We keep losing school, college and pharmacy labs to cheap imports, so I want our own analytical balance with a draft shield. It has to weigh up to 100 g, vessel included, and read to 0.1 mg. Think 3,000 a year. It should cost us no more than about €350 to build. Every one of these labs owns a 100 g class E2 weight already.

Each balance gets a marked place on a weighing table, 250 mm wide and 450 mm deep. Hands may cross the lines, but no part of the balance may, open or shut. The tables are up to 5 mm per metre out of level, in any direction. People carry it between rooms, so keep it under 4.5 kg, and lock it away in cupboards 350 mm high. Vessels are up to 70 mm across and 160 mm tall, and users want to reach in from the left, the right or above through at least 100 mm of clear opening. They spill things: the pan and whatever catches the spill under it must lift out without tools, and the inside gets wiped with water or 70% ethanol. Somebody will press on the pan with 20 N while cleaning, and that mustn't hurt it. Keys have to work through gloves, at 5 N at most. Rooms are at 15 to 25 °C, with ventilation running.

It runs from a 12 V adapter with a 5.5 x 2.1 mm barrel plug and should draw no more than 2 W, because warmth inside spoils the reading. Their printers need a nine-pin male D-sub with 4-40 posts 25 mm apart. We assemble and adjust in house. For the rest we have the usual instrument-trade suppliers: glass, springs, forgings, circuit boards, castings of all sorts, wire erosion, turning and milling, plastics moulded or printed, sintered parts, sheet metal, extrusions, rubber and coil winding.

# The design

**What the brief asks of the physics**

100 g in steps of 0.1 mg is one million steps. One step is 1 µN. The load may stand anywhere on the pan, the table may slope, air moves, and a hand may press with 20 N, some twenty times the working load. I design for 120 g, so that a 100 g weight never sits at the end of the range.

**Decisions on the cell**

1. **Balance the force with a coil.** A strain-gauge beam is cheaper, but its creep is commonly a few parts in 10,000, or tens of milligrams here. A coil in a magnet's field holds the load at one fixed position, and its current is the reading.

2. **Put a 6:1 lever before the coil.** The arms are 36 and 6 mm. The coil has 560 turns of 26.6 mm mean diameter, so 47 m of wire. At an estimated 0.25 T it gives 11.7 N/A. With 100 g it needs 0.98 / 6 / 11.7 = 14 mA, plus 2 mA for the empty pan. Without a lever it would need 96 mA and turn 0.096² × 64 Ω = 0.59 W into heat beside the magnet. That would take the balance from 1.5 W to about 2.1 W, over the limit.

3. **Build the cell from separate pieces.** One wire-eroded block has no joints to slip. But at, say, four hours each, 3,000 blocks take 12,000 machine hours, which the cost aim won't bear. Frame, yoke, lever and hanger are milled aluminium. Ten identical flexures and one coupling flexure, of 0.1 mm beryllium copper, join them. The lever's ±0.7 mm at the far edge of the magnet's cover is 0.0124 rad, and bends a pivot to about 130,000 × 0.05 × 0.0124 / 2.7 = 30 MPa.

4. **Guide the pan on two parallel arms 51 mm apart.** They take the moment of an off-centre load. They must be parallel more closely than milling makes them, so two screws tilt the upper arm's seats. Each seat moves 0.5 × 10.4 / 41.4 = 0.13 mm a turn. Plugged ports in the deck reach the screws with the balance closed.

5. **Let the pan give way.** The pan's pin slides in the hanger against a spring fitted with 0.44 N/mm × 7 mm = 3.1 N. Pan, carrier and pin weigh 0.6 N, so it yields at 2.5 N on the pan. After 1.6 mm four legs land on the ring below, and the spring then passes 3.8 N to the flexures. Pins with 0.2 mm of air catch hanger and lever in other directions.

6. **Use a samarium-cobalt magnet and measure its temperature.** It loses about 0.03% per kelvin, or 30 mg on 100 g; neodymium loses over three times that. A probe in the magnet pot corrects the reading.

7. **Adjust with the user's own weight.** A built-in weight needs a lift and a motor or hand lever. The labs own a 100 g weight, so the cost aim decides against them.

**Fitting the table, the hand and the spill**

8. **The cell lies under the chamber, its tail to the front.** This costs some 60 mm of height, which the cupboard allows. A cell behind the chamber would carry the pan on an arm over 80 mm long, and even a centred load would then strain the guides more than one at the pan's rim, 40 mm out, does here. The key panel slopes down in front of the tail.

9. **Three glass doors slide to the rear.** A hinged side door, 167 mm long, would swing far outside a place 250 mm wide. A side door that lifts needs a catch or a counterweight, or its 0.26 kg of glass drops. Glass also stands ethanol, which can craze acrylic. The price is an overhang: an open side door's centre lies about 7 mm past its track, and a ledge in the top frame holds its front corner down. The open top door's centre lies 33 mm past the frame, and two lips hold it.

10. **Spills land on steel.** Pan, draft ring and floor plate are 0.61 mm stainless steel. The ring's dish drains through two 3.5 mm holes, below the lip of the collar round the pan's pin. An earth lead takes static off the floor plate.

11. **The base is aluminium.** Its floor and walls hold about 0.3 litre of metal. In zinc they would add 1.2 kg and bring the balance to some 4.8 kg.

12. **Three points on the table.** A fixed peg at the rear and two M6 feet in front cannot rock.

13. **Keys lie under one film.** Five tactile switches sit below a 0.254 mm polycarbonate overlay, which wipes clean.

**How each family is made at 3,000 a year**

- Base: die cast, with 3 mm walls and draft; only the cell's three seats are milled.
- Housing, top frame, corner caps and knobs: moulded ABS, with 1° of draft on most walls. The display board's screw holes are square to the slope, so they are drilled afterwards.
- Posts: extruded, so the pane's groove and the screw port come free; sawn and tapped.
- Panes and doors: 3 mm float glass, ground edges. A sleeve in each corner cap takes the screw's force, so it doesn't squeeze the glass.
- Pan and ring: pressed. Floor plate, covers and port plates: laser cut, folded where needed.
- Cell frame: sawn from an extrusion, then milled. Yoke, lever and hanger: sawn or milled from bar, with the lever's flexure seats cut in one lap because they set the ratio.
- Flexures: blanked from hardened strip.
- Magnet pot, pole plate, stem, legs and pan pin: turned. The pin is then ground to slide.
- Bought: display, switches, sensors, bubble level, connectors, bushes, pins, screws and adapter.

**Order of assembly**

1. Press the stop pins into frame and yoke, and glue in the light gate. Glue magnet and pole plate into the pot and screw it down.
2. Lay in lever and coil, dowel on the yoke, and fit the pivots while sleeves on the stop pins centre the lever.
3. Add magnet cover, tilt weight, trim plate, hanger, coupling and guide arms, then spring, pin and clip.
4. Fit feet, cell, port plates, cell cover and main board to the base.
5. Fit display board, film, level, floor plate and posts to the housing; connect and close.
6. Lay in ring, carrier and pan. Add rear pane, side doors, top frame, top door, front pane and corner caps.
7. Run in, trim the corner load and adjust with 100 g.

**Check against the brief**

- 100 g: met by calculation, with 16 mA, or 1.9 V across 120 Ω, under the converter's 2.5 V. 120 g needs 19 mA, or 2.3 V. A field under about 0.23 T at the coil would use up that margin, so the estimated 0.25 T has to be measured on the first magnet pots.
- 0.1 mg: to be tested, at 15 to 25 °C and with ventilation running. One step equals about 0.003 K at the magnet, so users must let the balance warm up and readjust it.
- Marked place and cupboard: met. 208 of 250 mm wide, 390 of 450 mm deep with doors open, 300 of 350 mm high, or 305 mm with the feet out 5 mm.
- Table slope: met, at 6.8 mm per metre against the tables' 5. Falling from one front foot toward the rear peg is the worst case, since that foot lowers only 1.5 mm, 222 mm from the peg.
- Mass: met, 3.65 kg with 4.5 kg allowed.
- Vessels: met. The pan is 80 mm for vessels 70 mm across, and 182 mm is clear under the side rail for their 160 mm of height.
- Openings: met, 117 mm at the sides and 114 mm above, where 100 mm is asked. The top door's edge stops 33 mm behind the pan's centre, so a 70 mm vessel has to be lowered slightly in front of it.
- Lift-out: partly met. Pan, carrier and ring come out by hand; the ring, 124 mm across, has to be tilted to pass a door. The floor plate, which catches what the ring drains, has two screws and is wiped in place. Before release, metal screws with knurled heads must replace these two, and the plate, which lies flush between the deck's ribs, needs a turned-up tab to lift it by and a wider hole round the floor plug, whose head also holds it down. Its edges are not sealed, so a large spill can creep under it. The model still lacks the knurled screws, the tab and the wider hole. Ethanol on the ABS edges is to be tested.
- 20 N on the pan: to be tested. The plastic deck under the legs sags, and each millimetre adds 0.44 N to the flexures, so the sag under 20 N has to be worked out first. Pressed at its rim between the carrier's arms, the loose pan tips. The carrier therefore needs a rim that joins its arms, with more legs under it; the model has neither yet.
- Keys: to be tested; estimated at 4 N.
- Power: estimated at 1.5 W, to be measured.
- Barrel plug and D-sub: each fits alone, in a 5.5 x 2.1 mm socket and on a male nine-pin plug with 4-40 posts 25 mm apart. Their axes are only 13.5 mm apart in height, so bulky plug bodies could touch. The D-sub must move to the blank plate, which the model doesn't show yet.
- €350: not costed. The built-up cell, the shared flexure and the user's weight serve it, but parts and assembly time still have to be priced at 3,000 a year.

design.py (build123d, millimetres) builds the pieces and their assembly, and ends with product, the parts list, where each made piece names the folder of its shop programs. Its other words: bodies: what moves as one, the first standing still; joins: how the copies of a body hold; joints: a tree, each at 0 in the pose drawn; after: joints that move first; lifts_off: kept on by its weight, or free to be pulled out; lifted: off the floor for this move; stops: copies that meet at the end of a range; loops: pins that close a linkage; springs: their two ends; order: each copy with the way it comes from, and how far; show: about six seconds of the product at work; comes_out: pulls right out; in_place: wound, tied or threaded where it sits; carries: the load of its use; yearly: how many are made in a year; spec: the ratings, loads, sizes and flows of such a product; turn: leaves its place by turning; harnesses: wires and cables with their ends, holds and runs, cut to length; tolerances: datums, sizes and fits that matter, by piece. Part 1 of 2:

FILE: design.py
"""Analytical balance, 120 g in steps of 0.1 mg: a force compensation cell under a three-door draft shield."""
import math

from build123d import *

# The pan's axis is x = y = 0.

DRAFT = 1
CUT = Mode.SUBTRACT
UP = (Align.CENTER, Align.CENTER, Align.MIN)
DOWN = (Align.CENTER, Align.CENTER, Align.MAX)
SIDES = (-1, 1)

# Housing
WALL = 2.5
HALF_W, NOSE_Y, HORN_Y, CORNER_R = 97.5, -187, 114, 4
SHOULDER_Z, DECK_Z, BROW_Y, SLOPE = 73, 75.4, -93, 22.5
NOSE_Z, KNEE, ARCH_MID, ARCH_END = 10.5, (-115, 6), (-25, 41.5), (90, 55)
NOTCH_X, NOTCH_Z = 68, 21
HORN_X, LEAN, BACK_Y, BACK_Z, STEP_Z = 73.5, 0.06, 101, 60.5, 69
SILL_Y, SILL_Z, TRACK_Z, RIDGE_Z, PAD_X, PAD_Z = -88.5, 83, 73.5, 77.5, 74.5, 76.5
COLLAR_D, COLLAR_Z, COLLAR_TOP, COLLAR_HOLE = 24, 79, 81, 9  # its lip stands over the ring's drains
LEVEL_AT, LEVEL_D, LEVEL_H, LOCK_AT = (82.5, 106), 8, 3.5, (84, 94)
PILLARS, PILLAR_Z = [(s * 81, y) for s in SIDES for y in (-68, 83)], 60
PILOT = 2.3  # for 2.9 tapping screws

# Key panel, in the plane of the slope: y runs up it from the brow
PANEL = Plane((0, BROW_Y, SHOULDER_Z), (1, 0, 0), (0, -math.sin(math.radians(SLOPE)), math.cos(math.radians(SLOPE))))
OVERLAY, OVERLAY_Y, OVERLAY_T = (166, 79), -51.5, 0.254
WINDOW, WINDOW_Y, WINDOW_T, WINDOW_LAP = (100, 25), -49, 0.5, 3
KEYS, KEY, KEY_RISE = [(24.5 * i, -76) for i in range(-2, 3)], 12, 0.5
KEY_OPENING = 21  # lets the film flex round a key
SWITCH_H, SWITCH_TRAVEL, BOARD_T = 10, 0.3, 1.6
DISPLAY_BOARD, DISPLAY_Y, RIBBON_X = (148, 70), -56, 61
DISPLAY_HOLES = [(s * x, y) for s in SIDES for x, y in ((64, -27), (64, -86), (12.25, -86))]
LCD, LCD_H = (108, 33), 7

# Base
BASE_WALL, BASE_FLOOR, BASE_RIBS = 3, 4, ((-62, -39.5, 39.5, 62), (-145, -106, 20, 55))
BASE_X, BASE_FRONT, BASE_BACK, BASE_Z, RIM_Z = 93.6, -183, 98, 5.5, 57
BILGE_X, BILGE_Z, BILGE_END = 85, 17, -130  # the chamfer along the bottom runs out toward the front
PORTS = [(53, 36, 24), (-52, 33, 25.5)]  # x, width and sill height of the two rear windows
PEG_Y, FOOT_AT = 90, (82, -116)
WHEEL_D, WHEEL_Z = 44, (0.8, 4)
HUB_D, HUB_Z, FOOT_PAD_D = 16, 7.8, 12
PLATE_X, PLATE_W, PLATE_Y, PLATE_T, PLATE_FOOT = 53, 38, 94.2, 1.21, 14
LUG_Z, PLATE_HOLES = 15, [(-12, 85.5), (12, 85.5)]
DSUB_Z, DSUB_PITCH, JACK_X, JACK_Z = 47.5, 25, 45, 34  # DE-9, and a 5.5 x 2.1 barrel socket
MAIN_Z = JACK_Z - 6.5 - BOARD_T
MAIN_OUTLINE = [(38, -44), (87, -44), (87, 72), (72, 72), (72, 92.5), (38, 92.5)]
MAIN_HOLES = [(43, -39), (82, -39), (82, 45), (57, 74)]

# Draft shield
GLASS, PLAY = 3, 0.3
FRONT_Y, REAR_Y, PANE_Y, DOOR_X, SHIELD_X = -84, 83, 77.3, 88.7, 94.3
FRAME_Z, FRAME_TOP, RAIL_TOP, RAIL_X, CROSS_Y = 273, 284.7, 291, 75, 58
GROOVE_Z, LID_X, LIP_Y = 278.6, 86.5, (-65, 57)
HEADROOM, PANE_GAP = 0.7, 0.8  # over glass in a groove, and between the front pane and the doors
POST_AT, POST = (82, 71.5), (10.5, 21)
CAP, CAP_T, CAP_HOLE = 19.5, 5.5, 13
KNOB_D, KNOB_H, KNOB_Y, KNOB_Z, STUD_D, STUD_H = 13, 12, -63.5, 134, 8.5, 6
STUD_L = GLASS + 10  # M5
SHEET = 0.61  # stainless floor, ring and pan
FLOOR_Z = DECK_Z + SHEET
FLOOR_CAP_AT, FLOOR_SCREWS = (-64, -53), [(s * 65.5, -74) for s in SIDES]
INSERT_D, INSERT_L = 4, 8  # M3, under the floor's screws
PAN_D, PAN_H, PAN_R, PAN_Z, RING_D, RING_IN, RING_H, RING_GAP = 80, 7, 1.3, 90.5, 124, 90, 4.8, 0.4
DRAIN_D = 3.5  # spills leave the ring's dish through its wall, and run out under its rim

# Weighing cell, in its own frame: y runs from the pan's axis to the tail, which points to the front
CELL = Rot(0, 0, 180)
FLEX_T, FLEX_W, FLEX_HOLE, FLEX_FREE, FLEX_WAIST = 0.1, 6.5, 4.6, 1.5, 2.5  # hole and seat edge from the hinge
GUIDE_Y, GUIDE_Z, GUIDE_X, ARM_T = (10.5, 73.5), (13, 64), (9, 18), 3.42  # hinges of the parallel guide
LINK_Y, PIVOT_Y, COIL_Y = 11, 17, 53  # lever ratio 36 : 6
PIVOT_X, PIVOT_Z, LINK_Z = 20, 48.5, 32.5
TRIM_AT, TRIM_ROOT, TRIM_Y = (26, 42.5), (22, 89.2), (38.5, 93)  # corner-load trim: its screw, its fixing screw and its length
TRIM_HINGE_Y, TRIM_HINGE_L, TRIM_WEB = 81.5, 4.763, 1.2
CELL_X, BEAM_Z, FRONT_WALL, REAR_WALL = 30, (18, 23), (24, 31), (GUIDE_Y[1] + FLEX_FREE, 83)
SHELF_Y, SHELF_T, POT_RECESS, POT_PLAY = 46.5, 6, 0.8, 0.1
GATE_X, GATE_Z, VANE_SLOT, SENSOR_Y = 14.7, 37, 6.35, 79
CAN_D, CAN_L, CAN_X, CAN_BORE = 4.7, 5, 6.8, 5.8
GUARD = 0.2  # air between the stop pins and their holes in hanger and lever
HANGER_STOPS, HANGER_STOP_D, HANGER_STOP_L = [(s * 8, 33) for s in SIDES], 3, 28  # x and z
LEVER_STOPS, YOKE_DOWELS, DOWEL_D, DOWEL_L = [(s * 14.5, 19.75) for s in SIDES], [(s * 18.5, 27.5) for s in SIDES], 2, 12
DOWEL_TIGHT = 0.01  # the holes that grip stop pins and dowels (ISO 2338 m6) are reamed so far under size
WEIGHT_Y, WEIGHT_Z, WEIGHT_D, WEIGHT_H, WEIGHT_STUD = 27.5, 59.2, 14.287, 7, 25  # lifts the lever's centre of mass to the pivots' height
TERMINAL, TERMINAL_AT = (10, 6, 0.8), (22, -FRONT_WALL[0], 32)  # the coil's solder pads, in the product's frame
CELL_SEATS = [(-25, 38, BEAM_Z[0]), (25, 38, BEAM_Z[0]), (0, SENSOR_Y, GUIDE_Z[0])]
YOKE_T, YOKE_HOLES = 6.35, [(-25.5, 27.5), (25.5, 27.5)]
LEVER_W, LEVER_Z, STOP_GAP = 6, (41, PIVOT_Z - FLEX_FREE), 0.7
POT_D, POT_BORE, POT_FLOOR, POT_SCREW, POT_H = 40, 30, 4.5, 6, LEVER_Z[1] + STOP_GAP - BEAM_Z[1]
MAGNET_D, MAGNET_H, POLE_D, POLE_H, POLE_HOLE, RECESS_D, RECESS = 20, 7.5, 22, 4, 7, 20.1, 0.5
FORMER_BORE, COIL_D, COIL_H, FORMER_H, FORMER_T, FORMER_LID = 23.2, (24.8, 28.4), 6.2, 8.4, 0.8, 1
LEAD_NOTCH, LEAD_NOTCH_D = (-5.5, -13), 3.175
HANGER_Y, HANGER_WINDOW = (-6, GUIDE_Y[0] - FLEX_FREE), (39, 57)
PIN_D, PIN_Z, BUSH_D, BUSH_L, CLIP_T, SEAT_T = 6, (12.5, 88), 8, 6, 0.7, 1.6
STEM_Z, STEM_D, SPIGOT_D, CONE_D, CONE_ANGLE, VENT_D = 81.2, 9.525, 6, 5.8, 15, 2.5
LEG_R, LEG_D, LEG_SPIGOT, LEG_TIGHT, TIGHT = 35, 4, 3, 0.025, 0.05  # legs and stem are pressed into the carrier
OVERLOAD = 1.6  # the carrier's legs stand so far above the ring
COVER_X, COVER_Y, COVER_Z, COVER_T, COVER_FOOT = 33.5, (-10, TRIM_Y[1] + 2), 69, 0.76, (39.5, 15)
LID_T = 1.21  # magnet cover

TAN = math.tan(math.radians(DRAFT))
RIB_X = DOOR_X - PLAY  # the door grooves lie between these two
GROOVE_X = DOOR_X + GLASS + PLAY
CAP_AT = (SHIELD_X - CAP_HOLE, RAIL_TOP - CAP_HOLE)
YOKE_Z = PIVOT_Z + FLEX_FREE
MAGNET_Z = BEAM_Z[1] + POT_FLOOR
CARRIER_Z = PAN_Z - SHEET - ARM_T
CLIP_Z = HANGER_WINDOW[1] - CLIP_T
TRIM_Z = GUIDE_Z[1] - ARM_T
TRIMS = [(s * TRIM_AT[0], TRIM_AT[1]) for s in SIDES]
TRIM_PORTS = [(x, -y) for x, y in TRIMS]  # plugged holes under the draft ring, for a hexagon key


def drafted(x0, x1, y0, y1, z0, z1, r=0, draft=DRAFT):
    """A block that narrows from z0 toward z1."""
    with BuildPart(mode=Mode.PRIVATE) as block:
        with BuildSketch(Plane(((x0 + x1) / 2, (y0 + y1) / 2, z0), (1, 0, 0), (0, 0, 1 if z1 > z0 else -1))):
            RectangleRounded(abs(x1 - x0), abs(y1 - y0), r) if r else Rectangle(abs(x1 - x0), abs(y1 - y0))
        extrude(amount=abs(z1 - z0), taper=draft)
    return block.part


def boss(x, y, z0, z1, d, draft=DRAFT):
    """A round boss, d across at z1, that widens toward its root at z0."""
    high = abs(z1 - z0)
    return Solid.make_cone(d / 2 + high * math.tan(math.radians(draft)), d / 2, high, Plane((x, y, z0), z_dir=(0, 0, z1 - z0)))


def bore(at, along, d, depth, point=False):
    hole = Solid.make_cylinder(d / 2, depth, Plane(at, z_dir=along))
    return hole + Solid.make_cone(d / 2, 0, 0.3 * d, Plane(Vector(at) + Vector(along) * depth, z_dir=along)) if point else hole


TAP_DRILL = {2.5: 2.05, 3: 2.5, 4: 3.3, 6: 5}


def tapped(at, along, size, depth):
    """A blind thread, drilled 2 mm deeper."""
    return bore(at, along, size, depth) + bore(at, along, TAP_DRILL[size], depth + 2, point=True)


def rounded(points):
    """A face from corners (u, v) or (u, v, radius)."""
    with BuildSketch(mode=Mode.PRIVATE) as sketch:
        Polygon(*[p[:2] for p in points], align=None)
        for u, v, r in (p for p in points if len(p) > 2):
            fillet(sketch.vertices().sort_by_distance((u, v, 0))[0], r)
    face = sketch.face()
    return face if face.normal_at().Z > 0 else -face


def mirrored(half):
    return half + [(-p[0], *p[1:]) for p in reversed(half)]


def across(points, half):
    """A side profile in y and z, from x = -half to half."""
    return Solid.extrude(Plane.YZ.offset(-half) * rounded(points), (2 * half, 0, 0))


def turned(points):
    return Solid.revolve(Plane.XZ * rounded(points), 360, Axis.Z)


# ---------------------------------------------------------------- housing and base

def hood(inset):
    """The housing's outer body, or what lies so far inside it."""
    low, slope = KNEE[1] - 2 * inset, math.tan(math.radians(SLOPE))
    brow = BROW_Y + inset * math.tan(math.radians(SLOPE / 2))
    top = SHOULDER_Z - inset
    with BuildPart(mode=Mode.PRIVATE) as body:
        add(drafted(inset - HALF_W, HALF_W - inset, NOSE_Y + inset, HORN_Y + 10, low, 80, CORNER_R - inset))
        add(across([(-200, -5), (-200, top - (brow + 200) * slope), (brow, top, 8 - inset), (HORN_Y - 1 + inset * LEAN, top), (HORN_Y - 1 + (SHOULDER_Z + 5) * LEAN, -5)], 100), mode=Mode.INTERSECT)
        if not inset:
            fillet([e for e in body.edges() if e.center().Z > 30 and e.center().Y < HORN_Y - 2 and e.bounding_box().min.Z > 30], 1.5)
        rear = [(REAR_Y - inset, 90), (REAR_Y + 0.4 - inset, STEP_Z - 0.6 * inset), (BACK_Y - inset, BACK_Z - 0.6 * inset), (BACK_Y + 1.2 - inset, -8), (130, -8), (130, 90)]
        add(across(rear, 100) & drafted(-HORN_X - 0.5 - inset, HORN_X + 0.5 + inset, 0, 140, 91, -9), mode=CUT)
        add(drafted(inset - RIB_X - 0.5, RIB_X + 0.5 - inset, FRONT_Y - 1 + inset, REAR_Y - 0.5 - inset, top - 1, DECK_Z - inset))
        add(boss(0, 0, DECK_Z - inset, COLLAR_Z - inset, COLLAR_D - 0.2 - 2 * inset))
    return body.part


def skirt_line():
    """All that lies under the housing's lower edge."""
    with BuildPart(mode=Mode.PRIVATE) as under:
        with BuildSketch(Plane.YZ):
            with BuildLine():
                Polyline(ARCH_END, (170, ARCH_END[1]), (170, -40), (-240, -40), (-240, NOSE_Z), (NOSE_Y + 5, NOSE_Z), KNEE)
                ThreePointArc(KNEE, ARCH_MID, ARCH_END)
            make_face()
        extrude(amount=150, both=True)
        notch = rounded(mirrored([(NOTCH_X + 1.5, 0), (NOTCH_X - 0.5, NOTCH_Z, 2)]))
        add(Solid.extrude(Plane.XZ.offset(170) * notch, (0, -70, 0)))
    return under.part


DISPLAY_PILOTS = [(tuple(PANEL.from_local_coords((x, y, -SWITCH_H))), tuple(PANEL.z_dir), PILOT, 8) for x, y in DISPLAY_HOLES]


def display_bosses():
    """Upright, to leave the mould, and long enough for a pilot square to the panel."""
    layer = PANEL * drafted(-90, 90, -100, 0, -SWITCH_H, -1.5, draft=0)
    return [drafted(x - 3, x + 3, y - 6, y + 3, z + 14, z - 2, 2.9) & layer for (x, y, z), *_ in DISPLAY_PILOTS]


def upright(face):
    """An opening through the key panel, in the mould's direction."""
    return Solid.extrude(PANEL * face, (0, 0, -WALL - 0.5))


def make_housing(drilled=True):
    with BuildPart() as housing:
        add(hood(0))
        add(hood(WALL), mode=CUT)
        for s in SIDES:
            add(drafted(s * (HORN_X + 1), s * (HALF_W - WALL), BACK_Y - WALL, BACK_Y, SHOULDER_Z - 2, ARCH_END[1] - 1))  # shuts the horn
            # Door track: a low outer ridge that rises at both ends, and a low inner one
            ridge = [(FRONT_Y - 1, 72), (FRONT_Y - 1, SILL_Z - 0.5), (-81, SILL_Z - 0.5), (-74, RIDGE_Z), (-61, RIDGE_Z), (-58, DECK_Z), (58, DECK_Z), (61, RIDGE_Z), (HORN_Y - 1.5, RIDGE_Z), (HORN_Y - 1.2, 72)]
            add(across(ridge, 100) & drafted(s * GROOVE_X, s * (SHIELD_X + 0.3), -100, 120, 72, 90))
            add(drafted(s * (RIB_X - 1.4), s * RIB_X, FRONT_Y + GLASS + PLAY, REAR_Y - 0.5, 72, PAD_Z - 0.5))
            add(drafted(s * (RIB_X - 0.5), s * (GROOVE_X + 0.5), FRONT_Y - 1, HORN_Y - 1.2, 72, TRACK_Z))
            add(drafted(s * PAD_X, s * (RIB_X - 0.2), CROSS_Y, REAR_Y - 0.2, SHOULDER_Z, PAD_Z))  # the post's pad
            add(drafted(s * (POST_AT[0] - 3.4), s * (POST_AT[0] + 3.4), POST_AT[1] - 7.9, POST_AT[1] - 6.4, PAD_Z, PAD_Z + 2.5))  # keys the post
        add(drafted(-SHIELD_X - 0.3, SHIELD_X + 0.3, SILL_Y, FRONT_Y + 0.15, 71.5, SILL_Z))
        add(drafted(1 - RIB_X, RIB_X - 1, FRONT_Y + GLASS + PLAY, FRONT_Y + GLASS + 1.8, DECK_Z - 1, PAD_Z))
        add(drafted(-PAD_X - 1, PAD_X + 1, PANE_Y - 1.6, REAR_Y - 0.6, DECK_Z - 1, PAD_Z))
        for s in SIDES:
            add(drafted(s * RIB_X, s * GROOVE_X, FRONT_Y, REAR_Y, TRACK_Z + 12, TRACK_Z, draft=0), mode=CUT)
        add(drafted(-RIB_X - 1, RIB_X + 1, FRONT_Y, FRONT_Y + GLASS + PLAY, SILL_Z, DECK_Z - 0.9, draft=0), mode=CUT)  # front pane
        add(drafted(-POST_AT[0] + 1, POST_AT[0] - 1, PANE_Y - 0.2, PANE_Y + GLASS + 0.2, PAD_Z, DECK_Z - 0.4, draft=0), mode=CUT)  # rear pane
        add(skirt_line(), mode=CUT)
        for x, y in PILLARS:
            add(boss(x, y, SHOULDER_Z + (0.5 if y < 0 else -1), PILLAR_Z, 6))
            add(bore((x, y, PILLAR_Z), (0, 0, 1), PILOT, 10), mode=CUT)
        add(boss(0, 0, COLLAR_Z, COLLAR_TOP, COLLAR_D - 0.6) - boss(0, 0, COLLAR_TOP, COLLAR_Z, COLLAR_D - 3.6))
        for (x, y), blind in zip(FLOOR_SCREWS, (2, 0)):  # the earth screw shuts the right insert from below
            add(boss(x, y, DECK_Z - 1, DECK_Z - INSERT_L - blind, INSERT_D + 3.5))
            add(bore((x, y, DECK_Z), (0, 0, -1), INSERT_D, INSERT_L + 0.5), mode=CUT)
        for s in SIDES:  # these ribs back the rear plates against the push of a plug
            add(drafted(s * (PLATE_X - PLATE_W / 2), s * (PLATE_X + PLATE_W / 2), PLATE_Y - 3.4, PLATE_Y - PLATE_T - 0.2, BACK_Z + 3, RIM_Z - 3, draft=2))
        # Key panel: seats for overlay and window, openings, and the display board's bosses
        add(display_bosses())
        for (w, h), y, depth in ((OVERLAY, OVERLAY_Y, OVERLAY_T), ([v + 2 * WINDOW_LAP for v in WINDOW], WINDOW_Y, OVERLAY_T + WINDOW_T)):
            add(PANEL * drafted(-w / 2 - 0.2 - depth / 2, w / 2 + 0.2 + depth / 2, y - h / 2 - 0.2 - depth / 2, y + h / 2 + 0.2 + depth / 2, 0, -depth, draft=26), mode=CUT)
        add(upright(Pos(0, WINDOW_Y + 0.6) * Face.make_rect(WINDOW[0] + 1, WINDOW[1] + 1)), mode=CUT)
        add([upright(Pos(x, y) * Face(Wire.make_circle(KEY_OPENING / 2))) for x, y in KEYS], mode=CUT)
        add([bore(*pilot, point=True) for pilot in DISPLAY_PILOTS if drilled], mode=CUT)
        deck_holes = [((0, 0), COLLAR_HOLE), (FLOOR_CAP_AT, 10), (LEVEL_AT, LEVEL_D + 0.1), (LOCK_AT, 4)]
        deck_holes += [(at, CAP_BORE) for at in TRIM_PORTS] + [((s * POST_AT[0], POST_AT[1]), 4.5) for s in SIDES]
        add([bore((*at, 69), (0, 0, 1), d, 12) for at, d in deck_holes], mode=CUT)
    return housing.part


def tub(inset):
    """The base's outer body, or what lies so far inside it."""
    low, top = BASE_Z + inset * BASE_FLOOR / BASE_WALL, RIM_Z + 10
    x, grow = BASE_X - inset, 10 * TAN
    with BuildPart(mode=Mode.PRIVATE) as body:
        add(drafted(-x - grow, x + grow, BASE_FRONT + inset - grow, BASE_BACK - inset + grow, top, low, 4.5 - inset))
        for s in SIDES:
            heel, side = Vector(s * BILGE_X, BASE_BACK, BASE_Z), s * (BASE_X - 0.8)
            inward = s * (Vector(side, BASE_BACK, BILGE_Z) - heel).cross(Vector(side, BILGE_END, BASE_Z) - heel)
            split(bisect_by=Plane(heel, z_dir=-inward).offset(inset))
        add(across([(BASE_FRONT - 5, low - 1), (BASE_FRONT + 11 + 0.3 * inset, low - 1), (BASE_FRONT - 5, low + 9 + 0.2 * inset)], 100), mode=CUT)
    return body.part


def rim_line():
    """All that lies over the base's rim, the two rear windows included."""
    with BuildPart(mode=Mode.PRIVATE) as over:
        add(across([(-230, 120), (-230, 28), (BASE_FRONT + 5, 28), (-108, RIM_Z), (150, RIM_Z), (150, 120)], 150))
        for x, width, sill in PORTS:
            window = rounded(mirrored([(width / 2 - 0.5, sill, 2.5), (width / 2 + 0.7, RIM_Z + 1)]))
            add(Solid.extrude(Pos(x, BASE_BACK - 6) * (Plane.XZ * window), (0, 58, 0)))
    return over.part


BASE_TAPS = [(x, y, MAIN_Z) for x, y in MAIN_HOLES] + [(s * COVER_FOOT[0], -COVER_FOOT[1], LUG_Z) for s in SIDES]
BASE_TAPS += [(s * PLATE_X + x, y, LUG_Z) for s in SIDES for x, y in PLATE_HOLES]
CELL_POSTS = [(-x, -y, z) for x, y, z in CELL_SEATS]
FEET = [(s * FOOT_AT[0], FOOT_AT[1]) for s in SIDES]
FOOT_BOSS_Z = (HUB_Z + 1.5, 19)


def base_pockets():
    """What the die cores out from below."""
    pockets = [boss(x, y, BASE_Z - 1, z - BASE_WALL, 7, 2) for x, y, z in CELL_POSTS]
    pockets += [boss(x, y, BASE_Z - 1, PILLAR_Z - BASE_WALL, 6.6, 1.2) for x, y in PILLARS]
    return pockets + [boss(x, y, BASE_Z - 1, FOOT_BOSS_Z[0], HUB_D + 2, 5) for x, y in FEET]


def base_casting(stock=0):
    floor = BASE_Z + BASE_WALL - 1
    with BuildPart(mode=Mode.PRIVATE) as casting:
        add(tub(0))
        add(tub(BASE_WALL), mode=CUT)
        add(rim_line(), mode=CUT)
        ribs = [(x - 1.5, x + 1.5, -200, 120) for x in BASE_RIBS[0]] + [(-110, 110, y - 1.5, y + 1.5) for y in BASE_RIBS[1]]
        add([drafted(*rib, floor, LUG_Z - 1, draft=3) & tub(1) for rib in ribs])
        add([boss(x, y, floor, z + stock, 11.5 - 0.07 * stock, 2) for x, y, z in CELL_POSTS])
        add([boss(x, y, floor, z, 6.5, 2) for x, y, z in BASE_TAPS])
        add([boss(x, y, floor, PILLAR_Z, 11, 1.2) & (tub(1) + boss(x, y, 20, 70, 20)) for x, y in PILLARS])
        add([(boss(x, y, floor, FOOT_BOSS_Z[0] + BASE_WALL, HUB_D + 7, 3) + boss(x, y, floor, FOOT_BOSS_Z[1], 11, 2)) & tub(1) for x, y in FEET])
        add(boss(0, PEG_Y, BASE_Z, 0, 6, 10))
        add(base_pockets(), mode=CUT)
    return casting.part


def make_base():
    with BuildPart() as base:
        add(base_casting())
        add([tapped(at, (0, 0, -1), 3, 6) for at in BASE_TAPS], mode=CUT)
        add([bore(at, (0, 0, -1), 3.4, 4) for at in CELL_POSTS + [(x, y, PILLAR_Z) for x, y in PILLARS]], mode=CUT)
        add([bore((x, y, FOOT_BOSS_Z[1]), (0, 0, -1), 6, 12) for x, y in FEET], mode=CUT)
    return base.part


def make_foot_bolt():
    with BuildPart() as bolt:
        with BuildSketch():
            RegularPolygon(5, 6, major_radius=False)
        extrude(amount=4)
        Cylinder(3, 16, align=DOWN)
    return bolt.part


FOOT_BOLT = Pos(0, 0, HUB_Z - 1.5) * Rot(180, 0, 0)  # the hub closes over the head


def make_foot_wheel():
    with BuildPart() as wheel:
        with BuildSketch(Plane.XY.offset(WHEEL_Z[0])) as lobes:
            Circle(WHEEL_D / 2)
            with PolarLocations(WHEEL_D / 2 + 2.5, 6, start_angle=30):
                Circle(5, mode=CUT)
            fillet(lobes.vertices(), 5)
        extrude(amount=WHEEL_Z[1] - WHEEL_Z[0])
        fillet(wheel.faces().sort_by(Axis.Z)[-1].edges(), 1.8)
        add(boss(0, 0, WHEEL_Z[1], HUB_Z, HUB_D - 0.3, 2))
        add(FOOT_BOLT * make_foot_bolt(), mode=CUT)
    return wheel.part


def make_blank_plate():
    with BuildPart() as plate:
        with BuildSketch(Plane.YZ):
            out, t = PLATE_Y, PLATE_T
            add(rounded([(out - PLATE_FOOT, LUG_Z), (out, LUG_Z, 2 * t), (out, RIM_Z), (out - t, RIM_Z), (out - t, LUG_Z + t, t), (out - PLATE_FOOT, LUG_Z + t)]))
        extrude(amount=PLATE_W / 2, both=True)
        add([bore((x, y, LUG_Z), (0, 0, 1), 3.4, 2) for x, y in PLATE_HOLES], mode=CUT)
    return plate.part


def dee(width, height):
    """The outline of a D-sub shell."""
    return rounded(mirrored([(width / 2 - height * 0.09, -height / 2, 2), (width / 2 + height * 0.09, height / 2, 2)]))


def port_openings():
    """In x and z, about the plate's middle. The DE-9 has the front-mounting cut-out of IEC 60807, 22.2 x 13."""
    jack = Pos(JACK_X - PLATE_X, JACK_Z - 1) * Face.make_rect(10, 12)
    return [Pos(0, DSUB_Z) * dee(20.6, 13), jack] + [Pos(s * DSUB_PITCH / 2, DSUB_Z) * Face(Wire.make_circle(1.55)) for s in SIDES]


def make_port_plate():
    with BuildPart() as plate:
        add(make_blank_plate())
        with BuildSketch(Plane.XZ.offset(-PLATE_Y)):
            add(port_openings())
        extrude(amount=PLATE_T, mode=CUT)
    return plate.part


# ---------------------------------------------------------------- draft shield

def post_section():
    """The outline, with the rear pane's groove, and the void beside the screw port; +x is the outer side."""
    x, y = POST[0] / 2, POST[1] / 2
    g0, g1 = PANE_Y - 0.2 - POST_AT[1], PANE_Y + GLASS + 0.2 - POST_AT[1]
    outline = [(-x, -y, 0.8), (x, -y, 0.8), (x, -2, 0.4), (x - 1.8, -2, 0.4), (x - 1.8, 2, 0.4), (x, 2, 0.4), (x, y, 0.8), (-x, y, 0.5), (-x, g1, 0.4), (0, g1), (0, g0), (-x, g0, 0.4)]
    return outline, mirrored([(x - 1.7, 1.7 - y, 0.8), (x - 1.7, -3.7, 0.8)])


POST_SECTION, POST_L, POST_THREAD = post_section(), FRAME_Z - PAD_Z, 11


def make_post():
    with BuildPart() as post:
        with BuildSketch():
            add(rounded(POST_SECTION[0]))
            add(rounded(POST_SECTION[1]), mode=CUT)
            Circle(TAP_DRILL[4] / 2, mode=CUT)
        extrude(amount=POST_L / 2, both=True)
        add([bore((0, 0, s * POST_L / 2), (0, 0, -s), 4, POST_THREAD) for s in SIDES], mode=CUT)
    return post.part


def frame_body():
    """The top frame's outer body: a U up to the top door's seat."""
    with BuildPart(mode=Mode.PRIVATE) as body:
        add(drafted(-SHIELD_X, SHIELD_X, FRONT_Y + GLASS, REAR_Y, FRAME_Z, RAIL_TOP, 0.8))
        add(drafted(-RAIL_X - 0.3, RAIL_X + 0.3, -100, CROSS_Y + 0.3, RAIL_TOP, FRAME_Z - 1, 3), mode=CUT)
        add(drafted(-LID_X - PLAY - 0.1, LID_X + PLAY + 0.1, -100, 100, RAIL_TOP, FRAME_TOP), mode=CUT)
    return body.part


LIP_X, LIP_Z = LID_X - 2.5, FRAME_TOP + GLASS + 0.5


def lip_windows():
    """The core reaches up through these to form the lips over the top door."""
    return [drafted(s * (LIP_X - 0.5), s * (LID_X + PLAY + 0.3), LIP_Y[0] - 0.5, LIP_Y[1] + 0.5, FRAME_Z - 1, LIP_Z) for s in SIDES]


def door_grooves():
    return [drafted(s * (RIB_X - 0.1), s * (GROOVE_X + 0.1), -90, 90, FRAME_Z, GROOVE_Z) for s in SIDES]


def make_top_frame():
    ceiling, rib = FRAME_TOP - 2, 1.2
    with BuildPart() as frame:
        add(frame_body())
        for s in SIDES:
            add(drafted(s * LIP_X, s * (LID_X + 2), *LIP_Y, LIP_Z, RAIL_TOP))
            add(drafted(s * (GROOVE_X - 2), s * (GROOVE_X - 0.1), FRONT_Y + GLASS + 2, REAR_Y - 2, GROOVE_Z - 0.6, RAIL_TOP - 2), mode=CUT)  # leaves a ledge for the open door's corner
            pockets = [(RAIL_X + 1.8, LIP_X - 2, y + rib, y + 21) for y in range(-70, 50, 21)]  # ribbed underside of the rail
            pockets += [(RAIL_X + 1.8, RIB_X - 1.6, LIP_Y[1] + 2, POST_AT[1] - 6), (LIP_X + 0.2, RIB_X - 1.6, FRONT_Y + 4.8, LIP_Y[0] - 2), (RAIL_X + 1.6, RAIL_X + 3.6, FRONT_Y + 4.8, -68)]
            add([drafted(s * x0, s * x1, y0, y1, FRAME_Z, ceiling) for x0, x1, y0, y1 in pockets], mode=CUT)
            add(boss(s * POST_AT[0], POST_AT[1], FRAME_TOP, FRAME_Z + 3, 8.4), mode=CUT)
            add(bore((s * POST_AT[0], POST_AT[1], FRAME_Z), (0, 0, 1), 4.5, 4), mode=CUT)
            add(bore((s * CAP_AT[0], FRONT_Y + GLASS, CAP_AT[1]), (0, 1, 0), PILOT, 10), mode=CUT)
        add(lip_windows(), mode=CUT)
        add(door_grooves(), mode=CUT)
        for i in range(-4, 4):  # ribbed underside of the crosspiece
            add(drafted(18.7 * i + rib / 2, 18.7 * (i + 1) - rib / 2, CROSS_Y + 2.2, PANE_Y - 2, FRAME_Z, ceiling), mode=CUT)
        add(drafted(1 - POST_AT[0], POST_AT[0] - 1, PANE_Y - 0.3, PANE_Y + GLASS + 0.3, FRAME_Z, FRAME_Z + 3), mode=CUT)  # rear pane groove
        add(drafted(1.6 - RIB_X, RIB_X - 1.6, PANE_Y + 0.3, PANE_Y + GLASS, FRAME_Z, ceiling), mode=CUT)
    return frame.part


CAP_BORE, CAP_SEAT, SLEEVE_D = 8, 2.2, 4.8


def make_corner_cap():
    """About its screw, with the pane's face at z = 0. It is symmetric about a diagonal and fits both corners."""
    lo, rim = CAP_HOLE - CAP, SHIELD_X - GROOVE_X
    with BuildPart() as cap:
        add(drafted(lo, CAP_HOLE, lo, CAP_HOLE, -GLASS, CAP_T, 1.2))
        fillet(cap.faces().sort_by(Axis.Z)[-1].edges(), 0.7)
        add(drafted(lo - 1, CAP_HOLE - rim, lo - 1, CAP_HOLE - rim, -GLASS, 0), mode=CUT)
        add([drafted(6, CAP_HOLE - rim - 2, lo + 2, CAP_HOLE - rim - 2, 0, CAP_T - 2), drafted(lo + 2, 7, 6, CAP_HOLE - rim - 2, 0, CAP_T - 2)], mode=CUT)
        add(drafted(lo - 1, 7, lo - 1, 7, 0, PLAY), mode=CUT)
        add(boss(0, 0, PLAY, -GLASS - 0.05, SLEEVE_D))  # bears on the frame, so that the screw doesn't squeeze the glass
        add([bore((0, 0, CAP_SEAT), (0, 0, 1), CAP_BORE, CAP_T), bore((0, 0, CAP_SEAT), (0, 0, -1), 3, 9)], mode=CUT)
    return cap.part


def make_cap_plug():
    with BuildPart() as plug:
        r = CAP_BORE / 2
        add(turned([(0, 0), (2.95, 0), (3, -3), (r - 0.2, -3), (r + 0.25, -2.4), (r + 0.25, -2), (r + 0.05, -1.4), (r + 0.05, 0), (5, 0), (5, 1, 0.5), (0, 1)]))
    return plug.part


def make_knob():
    with BuildPart() as knob:
        r = KNOB_D / 2
        add(turned([(0, STUD_L - GLASS + 0.5), (2.5, STUD_L - GLASS + 0.5), (2.5, 0), (3.8, 0), (4, 5), (5.1, 5), (5.3, 0), (r, 0), (r - 0.1, 4, 8), (r - 0.8, 7, 8), (r - 0.9, KNOB_H, 1.2), (0, KNOB_H)]))
    return knob.part


def make_knob_screw():
    with BuildPart() as screw:
        add(turned([(1.2, -STUD_L), (2.5, -STUD_L), (2.5, 0), (STUD_D / 2, 0), (STUD_D / 2 - 0.05, 2), (STUD_D / 2 - 0.8, STUD_H, 2.5), (0, STUD_H), (0, STUD_H - 2), (1, STUD_H - 2)]))
    return screw.part


# Panes: the corners, and the holes as (u, v, d)
PANE_X, PANE_TOP, DOOR_TOP = DOOR_X - PANE_GAP, FRAME_TOP - PANE_GAP, GROOVE_Z - HEADROOM
FRONT_PANE = (mirrored([(PANE_X, DECK_Z - 0.9), (PANE_X, PANE_TOP)]), [(s * CAP_AT[0], CAP_AT[1], SLEEVE_D + 0.4) for s in SIDES])
REAR_PANE = (mirrored([(POST_AT[0] - 1.5, DECK_Z - 0.4), (POST_AT[0] - 1.5, FRAME_Z + 3 - HEADROOM)]), [])
SIDE_DOOR = ([(FRONT_Y, TRACK_Z), (REAR_Y, TRACK_Z), (REAR_Y, DOOR_TOP), (FRONT_Y, DOOR_TOP)], [(KNOB_Y, KNOB_Z, 5.5)])
TOP_DOOR = (mirrored([(LID_X, FRONT_Y), (LID_X, REAR_Y - 2)]), [(0, KNOB_Y, 5.5)])


def pane(corners, holes):
    # The corners have a small radius
    with BuildPart() as glass:
        with BuildSketch():
            add(rounded([(*p, 0.5) for p in corners]))
        extrude(amount=GLASS)
        for u, v, d in holes:
            add(bore((u, v, 0), (0, 0, 1), d, GLASS), mode=CUT)
    return glass.part


def make_front_pane():
    return pane(*FRONT_PANE)


def make_rear_pane():
    return pane(*REAR_PANE)


def make_side_door():
    return pane(*SIDE_DOOR)


def make_top_door():
    return pane(*TOP_DOOR)


def make_floor_plate():
    x, pad = RIB_X - 1.8, PAD_X - 0.4
    with BuildPart() as floor:
        with BuildSketch():
            add(rounded(mirrored([(x, FRONT_Y + GLASS + 2.2, 1), (x, CROSS_Y - 0.4, 1), (pad, CROSS_Y - 0.4, 0.5), (pad, PANE_Y - 2, 1)])))
            Circle(COLLAR_D / 2 + PLAY, mode=CUT)
            with Locations(FLOOR_CAP_AT, *TRIM_PORTS):
                Circle(5.5, mode=CUT)
            with Locations(FLOOR_SCREWS):
                Circle(1.7, mode=CUT)
        extrude(amount=SHEET)
    return floor.part


def ring_line(lift=0):
    """The draft ring's underside, or its top with lift = SHEET."""
    r, top = RING_IN / 2, RING_H - SHEET
    return [(COLLAR_D / 2 + PLAY, lift), (r - 2.5 - 0.55 * lift, lift, 2 - lift), (r - 0.55 * lift + 0.3, top + 0.55 + 1.2 * lift, 1.3 + lift), (RING_D / 2, RING_GAP + 1.04 * lift)]


def drains():
    """Place and direction, square to the dish's wall and just under its middle."""
    foot, crest = [Vector(0, r, z) for r, z, _ in ring_line()[1:3]]
    at, way = foot + (crest - foot) * 0.45, (crest - foot).cross(Vector(1, 0, 0)).normalized()
    return [(at.rotate(Axis.Z, turn), way.rotate(Axis.Z, turn)) for turn in (0, 180)]


def make_draft_ring():
    with BuildPart() as ring:
        add(turned(ring_line() + ring_line(SHEET)[::-1]))
        add([bore(at - way * 2, way, DRAIN_D, 3) for at, way in drains()], mode=CUT)
    return ring.part


def make_pan():
    r, t = PAN_D / 2, SHEET
    with BuildPart() as pan:
        add(turned([(0, 0), (r, 0, PAN_R + t), (r, -PAN_H), (r - t, -PAN_H), (r - t, -t, PAN_R), (0, -t)]))
    return pan.part


# ---------------------------------------------------------------- key panel and boards

def key_pillows(z):
    k = KEY / 2 + KEY_RISE
    return [drafted(x - k, x + k, y - k, y + k, z, z + KEY_RISE, 1.2, 45) for x, y in KEYS]


def make_overlay():
    t = OVERLAY_T
    with BuildPart() as overlay:
        with BuildSketch(Plane.XY.offset(-t)):
            with Locations((0, OVERLAY_Y)):
                RectangleRounded(*OVERLAY, 0.6)
            with Locations((0, WINDOW_Y)):
                RectangleRounded(*WINDOW, 1.5, mode=CUT)
        extrude(amount=t)
        add(key_pillows(0))
        add(key_pillows(-t), mode=CUT)
    return overlay.part


def make_window():
    with BuildPart() as window:
        with BuildSketch():
            RectangleRounded(*[v + 2 * WINDOW_LAP for v in WINDOW], 1)
        extrude(amount=WINDOW_T)
    return window.part


def board(outline, holes, pegs=()):
    with BuildPart() as laminate:
        with BuildSketch():
            add(rounded([(*p, 1) for p in outline]))
            with Locations(holes):
                Circle(1.6, mode=CUT)
        extrude(amount=BOARD_T)
        for x, y in pegs:
            add(bore((x, y, 0), (0, 0, 1), 1.8, BOARD_T), mode=CUT)
    return laminate.part


DISPLAY_OUTLINE = mirrored([(DISPLAY_BOARD[0] / 2, DISPLAY_Y + s * DISPLAY_BOARD[1] / 2) for s in SIDES])


def make_display_board():
    return board(DISPLAY_OUTLINE, DISPLAY_HOLES, [(x, y + s * 4.5) for x, y in KEYS for s in SIDES])


def make_main_board():
    return board(MAIN_OUTLINE, MAIN_HOLES)


# ---------------------------------------------------------------- weighing cell

def frame_section(stock=0):
    """In y and z; the seats carry the stock."""
    (f0, f1), (r0, r1), z0, b0, b1 = FRONT_WALL, REAR_WALL, GUIDE_Z[0] - stock, BEAM_Z[0] - stock, BEAM_Z[1] + POT_RECESS
    root, end, shelf = TRIM_HINGE_Y + TRIM_HINGE_L, TRIM_Y[1], YOKE_Z - SHELF_T
    flange = [(r1, TRIM_Z - 7.5, 1), (end, TRIM_Z - 7.5), (end, TRIM_Z + stock), (root, TRIM_Z + stock), (root, TRIM_Z - 1.5), (r0, TRIM_Z - 1.5)]
    return [(f0, b0), (r0, b0), (r0, z0), (r1, z0), *flange, (r0, b1, 1), (f1, b1, 1), (f1, shelf, 1), (SHELF_Y, shelf), (SHELF_Y, YOKE_Z + stock), (f0, YOKE_Z + stock)]


# Threads as (place, direction, size, depth); those in *_THROUGH go right through
TRIM_ROOTS = [(s * TRIM_ROOT[0], TRIM_ROOT[1]) for s in SIDES]
GUIDE_SEATS = [(s * GUIDE_X[1], GUIDE_Y[1] + FLEX_HOLE) for s in SIDES]
FRAME_TAPS = [((x, y, GUIDE_Z[0]), (0, 0, 1), 2.5, 5) for x, y in GUIDE_SEATS]
FRAME_TAPS += [((x, y, YOKE_Z), (0, 0, -1), 3, 7) for x, y in YOKE_HOLES] + [(CELL_SEATS[2], (0, 0, 1), 3, 6)]
FRAME_THROUGH = [((x, y, YOKE_Z), (0, 0, -1), 3, SHELF_T) for x, y in TRIMS] + [((x, y, TRIM_Z), (0, 0, -1), 3, 7.5) for x, y in TRIM_ROOTS]
FRAME_THROUGH += [(at, (0, 0, 1), 3, BEAM_Z[1] + POT_RECESS - BEAM_Z[0]) for at in CELL_SEATS[:2]]
POT_SCREWS = [(0, COIL_Y + s * POT_SCREW, BEAM_Z[0]) for s in SIDES]
SENSOR_Z, DOWEL_DEPTH, DOWEL_SEAT = sum(LEVER_Z) / 2, 7, DOWEL_D + 0.03  # the dowels are tight in the yoke and slip into the frame
CAN_HOLES = [((s * CELL_X, SENSOR_Y, SENSOR_Z), (-s, 0, 0), d, depth) for s in SIDES for d, depth in ((CAN_BORE, CELL_X - CAN_X), (CAN_D + 0.1, CELL_X - 2.5))]


def make_cell_frame():
    with BuildPart() as frame:
        add(across(frame_section(), CELL_X))
        add(drafted(-GATE_X, GATE_X, 0, COIL_Y, GATE_Z, GUIDE_Z[1], draft=0), mode=CUT)  # the lever passes through here
        add(drafted(-VANE_SLOT / 2, VANE_SLOT / 2, COIL_Y, 100, GATE_Z, GUIDE_Z[1], draft=0), mode=CUT)
        add(bore((0, COIL_Y, GATE_Z), (0, 0, 1), POT_D + 3, 20), mode=CUT)
        add(bore((0, COIL_Y, BEAM_Z[1]), (0, 0, 1), POT_D + POT_PLAY, 5), mode=CUT)  # centres the pot
        add([tapped(*tap) for tap in FRAME_TAPS] + [bore(*tap) for tap in FRAME_THROUGH] + [bore(at, (0, 0, 1), 3.4, 5) for at in POT_SCREWS], mode=CUT)
        add([bore((x, y, YOKE_Z), (0, 0, -1), DOWEL_SEAT, DOWEL_DEPTH, point=True) for x, y in YOKE_DOWELS], mode=CUT)
        add([bore((x, FRONT_WALL[0], z), (0, 1, 0), HANGER_STOP_D - DOWEL_TIGHT, 8) for x, z in HANGER_STOPS], mode=CUT)
        add([bore(*hole, point=True) for hole in CAN_HOLES[::2]] + [bore(*hole) for hole in CAN_HOLES[1::2]], mode=CUT)
    return frame.part


TRIM_OUTLINE = mirrored([(GUIDE_X[1] - 4, TRIM_HINGE_Y + TRIM_HINGE_L, 1), (GUIDE_X[1] - 4, REAR_WALL[0], 0.5), (GUIDE_X[1] + 5.7, REAR_WALL[0], 1),
                         (TRIM_AT[0] - 4.5, TRIM_Y[0], 2), (CELL_X, TRIM_Y[0], 2), (CELL_X, TRIM_Y[1], 1)])


def make_trim_plate():
    """Two arms carry the upper guide's seats, on hinges in the guide's own plane. A screw and a spring at each tip move the seat
    0.13 a turn, up to 0.2 either way, until the guides are parallel."""
    with BuildPart() as plate:
        with BuildSketch():
            add(rounded(TRIM_OUTLINE))
            with Locations(TRIMS + TRIM_ROOTS):
                Circle(1.7, mode=CUT)
            with Locations(GUIDE_SEATS):
                Circle(1.25, mode=CUT)
        extrude(amount=ARM_T)
        with Locations((0, TRIM_HINGE_Y + TRIM_HINGE_L / 2, 0)):
            Box(2 * CELL_X, TRIM_HINGE_L, ARM_T - TRIM_WEB, align=UP, mode=CUT)
    return plate.part


TRIM_SPRING_D, TRIM_SPRING_WIRE, TRIM_SPRING_FREE, TRIM_SPRING_L = 6, 0.9, 13.4, TRIM_Z - YOKE_Z


def make_trim_spring():
    return make_ring(TRIM_SPRING_D - 2 * TRIM_SPRING_WIRE, TRIM_SPRING_D, TRIM_SPRING_L)


YOKE_TAPS = [((s * PIVOT_X, PIVOT_Y, PIVOT_Z + FLEX_HOLE), (0, 1, 0), 2.5, 5) for s in SIDES]
YOKE_BORES = [(at, 3.4) for at in YOKE_HOLES] + [((0, WEIGHT_Y), 4.5)]


def make_yoke():
    with BuildPart() as yoke:
        with Locations((0, (PIVOT_Y + FRONT_WALL[1]) / 2, YOKE_Z)):
            Box(2 * CELL_X, FRONT_WALL[1] - PIVOT_Y, YOKE_T, align=UP)
        add([bore((*at, YOKE_Z), (0, 0, 1), d, YOKE_T) for at, d in YOKE_BORES] + [tapped(*tap) for tap in YOKE_TAPS], mode=CUT)
        add([bore((x, y, YOKE_Z), (0, 0, 1), DOWEL_D - DOWEL_TIGHT, YOKE_T) for x, y in LEVER_STOPS + YOKE_DOWELS], mode=CUT)
    return yoke.part


BAR_X, BAR_Y, NOSE_BACK, NOSE_TOP, VANE_X, VANE_Y = PIVOT_X + 3.5, PIVOT_Y + 5.5, PIVOT_Y - 0.8, PIVOT_Z + FLEX_HOLE + FLEX_W / 2, 0.6, (74, 82)
LEVER_OUTLINE = mirrored([(LEVER_W / 2, LINK_Y), (LEVER_W / 2, PIVOT_Y, 3.5), (BAR_X, PIVOT_Y), (BAR_X, BAR_Y), (LEVER_W / 2, BAR_Y, 3.5),
                          (LEVER_W / 2, VANE_Y[0] - 0.5), (VANE_X, VANE_Y[0] + 2, 3.5), (VANE_X, VANE_Y[1])])
LEVER_THROUGH = [((s * PIVOT_X, PIVOT_Y, PIVOT_Z - FLEX_HOLE), (0, 1, 0), 2.5, BAR_Y - PIVOT_Y) for s in SIDES]
LEVER_THROUGH += [((0, LINK_Y, PIVOT_Z + FLEX_HOLE), (0, 1, 0), 2.5, NOSE_BACK - LINK_Y), ((0, COIL_Y, LEVER_Z[0]), (0, 0, 1), 2.5, LEVER_Z[1] - LEVER_Z[0])]
LEVER_THROUGH += [((0, WEIGHT_Y, LEVER_Z[0]), (0, 0, 1), 3, LEVER_Z[1] - LEVER_Z[0])]
LEVER_GUARDS = [((x, y, LEVER_Z[0]), (0, 0, 1), DOWEL_D + 2 * GUARD, LEVER_Z[1] - LEVER_Z[0]) for x, y in LEVER_STOPS]
APERTURE = ((-VANE_X, SENSOR_Y, SENSOR_Z), (1, 0, 0), 1, 2 * VANE_X)  # the light gate in the vane
NOSE_RELIEF = 1  # below its seat the coupling hangs free


def make_lever():
    with BuildPart() as lever:
        with BuildSketch(Plane.XY.offset(LEVER_Z[0])):
            add(rounded(LEVER_OUTLINE))
        extrude(amount=NOSE_TOP - LEVER_Z[0])
        with Locations((0, NOSE_BACK + 50, LEVER_Z[1])):
            Box(60, 100, 20, align=UP, mode=CUT)
        with Locations((0, LINK_Y, PIVOT_Z + FLEX_FREE)):
            Box(2 * LEVER_W, 2 * NOSE_RELIEF, 20, align=DOWN, mode=CUT)
        add([bore(*hole) for hole in LEVER_THROUGH + LEVER_GUARDS + [APERTURE]], mode=CUT)
    return lever.part


def make_tilt_weight():
    return make_ring(3, WEIGHT_D, WEIGHT_H)


HANGER_X = GUIDE_X[0] + 3.5
HANGER_OUTLINE = mirrored([(HANGER_X, z) for z in GUIDE_Z])
HANGER_OPENING = mirrored([(9.3, z, 3.3) for z in HANGER_WINDOW])

HANGER_PAD = mirrored([(3.5, LINK_Z - FLEX_HOLE - 3.5), (3.5, LINK_Z - FLEX_FREE)])
HANGER_TAPS = [((s * GUIDE_X[0], GUIDE_Y[0] - FLEX_HOLE, z), (0, 0, way), 2.5, 4.5) for s in SIDES for z, way in zip(GUIDE_Z, (1, -1))]
HANGER_THROUGH = ((0, LINK_Y - FLEX_T, LINK_Z - FLEX_HOLE), (0, -1, 0), 2.5, LINK_Y - BUSH_D / 2 + 0.2)
HANGER_GUARDS = [((x, HANGER_Y[0], z), (0, 1, 0), HANGER_STOP_D + 2 * GUARD, HANGER_Y[1] - HANGER_Y[0]) for x, z in HANGER_STOPS]
BUSH_BORE = ((0, 0, GUIDE_Z[1]), (0, 0, -1), BUSH_D, GUIDE_Z[1] - GUIDE_Z[0])


def make_hanger():
    with BuildPart() as hanger:
        with BuildSketch(Plane.XZ.offset(-HANGER_Y[1])):
            add(rounded(HANGER_OUTLINE))
            add(rounded(HANGER_OPENING), mode=CUT)
        extrude(amount=HANGER_Y[1] - HANGER_Y[0])
        with BuildSketch(Plane.XZ.offset(FLEX_T - LINK_Y)):
            add(rounded(HANGER_PAD))
        extrude(amount=LINK_Y - FLEX_T - HANGER_Y[1])
        add([tapped(*tap) for tap in HANGER_TAPS] + [bore(*hole) for hole in (HANGER_THROUGH, BUSH_BORE, *HANGER_GUARDS)], mode=CUT)
    return hanger.part


ARM_HOLES = [(s * x, y) for s in SIDES for x, y in zip(GUIDE_X, (GUIDE_Y[0] + FLEX_HOLE, GUIDE_Y[1] - FLEX_HOLE))]


def make_guide_arm():
    (x0, x1), y0, y1 = GUIDE_X, GUIDE_Y[0] + FLEX_FREE, GUIDE_Y[1] - FLEX_FREE
    with BuildPart() as arm:
        with BuildSketch():
            add(rounded(mirrored([(x0 + 3.5, y0, 1), (x1 + 4.5, y1, 1)])))
            add(rounded(mirrored([(x0 - 0.5, y0 + 7, 2), (x1 - 2, y1 - 6, 2)])), mode=CUT)
            with Locations(ARM_HOLES):
                Circle(1.25, mode=CUT)
        extrude(amount=ARM_T)
    return arm.part


def strip(hinges):
    """A flexure along y, waisted at each hinge: its corners and its two holes."""
    holes, x = [(0, hinges[0] - FLEX_HOLE), (0, hinges[-1] + FLEX_HOLE)], FLEX_W / 2
    waists = [p for y in hinges for p in ((x, y - FLEX_FREE, 0.3), (FLEX_WAIST / 2, y - FLEX_FREE, 1), (FLEX_WAIST / 2, y + FLEX_FREE, 1), (x, y + FLEX_FREE, 0.3))]
    return mirrored([(x, holes[0][1] - x, 0.5), *waists, (x, holes[1][1] + x, 0.5)]), holes


FLEXURE, COUPLING, FLEX_BORE = strip([0]), strip([LINK_Z - PIVOT_Z, 0]), 2.7


def leaf(corners, holes):
    with BuildPart() as flexure:
        with BuildSketch():
            add(rounded(corners))
            with Locations(holes):
                Circle(FLEX_BORE / 2, mode=CUT)
        extrude(amount=FLEX_T)
    return flexure.part


def make_flexure():
    return leaf(*FLEXURE)


def make_coupling_flexure():
    return leaf(*COUPLING)


COVER_SCREWS = [(s * (POT_D + POT_BORE) / 4, 0) for s in SIDES]
POT_SLOTS = ((-1, 16), (1, LEVER_W + 3))  # side and width: room for the coil's leads in front, the lever's stops behind
SLOT_Z = LEVER_Z[0] - STOP_GAP - BEAM_Z[1]
PROBE_HOLE = ((-POT_D / 2, 0, POT_FLOOR / 2), (1, 0, 0), 2.5, POT_D / 2 + 1)


def make_magnet_pot():
    r, seat = POT_D / 2, POT_FLOOR + RECESS
    with BuildPart() as pot:
        add(turned([(0, 0), (r, 0), (r, POT_H), (POT_BORE / 2, POT_H), (POT_BORE / 2, seat), (RECESS_D / 2, seat), (RECESS_D / 2, POT_FLOOR), (0, POT_FLOOR)]))
        for s, width in POT_SLOTS:
            with Locations((0, s * r, SLOT_Z)):
                Box(width, r, 10, align=UP, mode=CUT)
        add([tapped((x, y, POT_H), (0, 0, -1), 2.5, 4) for x, y in COVER_SCREWS], mode=CUT)
        add([bore((0, s * POT_SCREW, 0), (0, 0, 1), 3, POT_FLOOR) for s in SIDES] + [bore(*PROBE_HOLE, point=True)], mode=CUT)
    return pot.part


def make_magnet():
    with BuildPart() as magnet:
        Cylinder(MAGNET_D / 2, MAGNET_H, align=UP)
        chamfer(magnet.edges().filter_by(GeomType.CIRCLE), 0.2)
    return magnet.part


def make_pole_plate():
    with BuildPart() as pole:
        Cylinder(POLE_D / 2, POLE_H, align=UP)
        Cylinder(RECESS_D / 2, RECESS, align=UP, mode=CUT)
        Cylinder(POLE_HOLE / 2, POLE_H, align=UP, mode=CUT)  # clears the coil's screw
    return pole.part


def make_magnet_cover():
    with BuildPart() as cover:
        with BuildSketch():
            Circle(POT_D / 2 + 0.5)
            with Locations(COVER_SCREWS):
                Circle(1.45, mode=CUT)
        extrude(amount=LID_T)
    return cover.part


def make_coil_former():
    """Hangs from z = 0."""
    r0, r1, low = COIL_D[0] / 2, COIL_D[1] / 2, FORMER_T - FORMER_H
    with BuildPart() as former:
        add(turned([(FLEX_BORE / 2, 0), (r1, 0), (r1, low + COIL_H), (r0, low + COIL_H), (r0, low), (r1, low), (r1, -FORMER_H),
                    (FORMER_BORE / 2, -FORMER_H), (FORMER_BORE / 2, -FORMER_LID), (FLEX_BORE / 2, -FORMER_LID)]))
        add(bore((*LEAD_NOTCH, 0), (0, 0, -1), LEAD_NOTCH_D, 2), mode=CUT)
    return former.part


def make_coil():
    with BuildPart() as coil:
        Cylinder(COIL_D[1] / 2, COIL_H, align=UP)
        Cylinder(COIL_D[0] / 2, COIL_H, align=UP, mode=CUT)
    return coil.part


PIN_R, GROOVE_R, GROOVE_W = PIN_D / 2 - 0.02, 2, 0.75  # groove for a DIN 6799 clip 4
CONE_SLOPE = math.tan(math.radians(CONE_ANGLE))
CONE_Z, TIP_R = STEM_Z - (PIN_R - CONE_D / 2) / CONE_SLOPE, CONE_D / 2 - (PIN_Z[1] - STEM_Z) * CONE_SLOPE


def make_pan_pin():
    z0, z1 = PIN_Z
    with BuildPart() as pin:
        add(turned([(0, z0), (PIN_R - 0.3, z0), (PIN_R, z0 + 0.3), (PIN_R, CLIP_Z), (GROOVE_R, CLIP_Z), (GROOVE_R, CLIP_Z + GROOVE_W), (PIN_R, CLIP_Z + GROOVE_W),
                    (PIN_R, CONE_Z), (TIP_R, z1), (0, z1)]))
    return pin.part


SPRING_Z = HANGER_WINDOW[0] + SEAT_T
SPRING_D, SPRING_WIRE, SPRING_FREE, SPRING_L = 7.8, 0.6, 22.7, CLIP_Z - SPRING_Z


def make_overload_spring():
    return make_ring(SPRING_D - 2 * SPRING_WIRE, SPRING_D, SPRING_L)


STEM_H, SPIGOT_H = CARRIER_Z - STEM_Z, ARM_T - 0.2
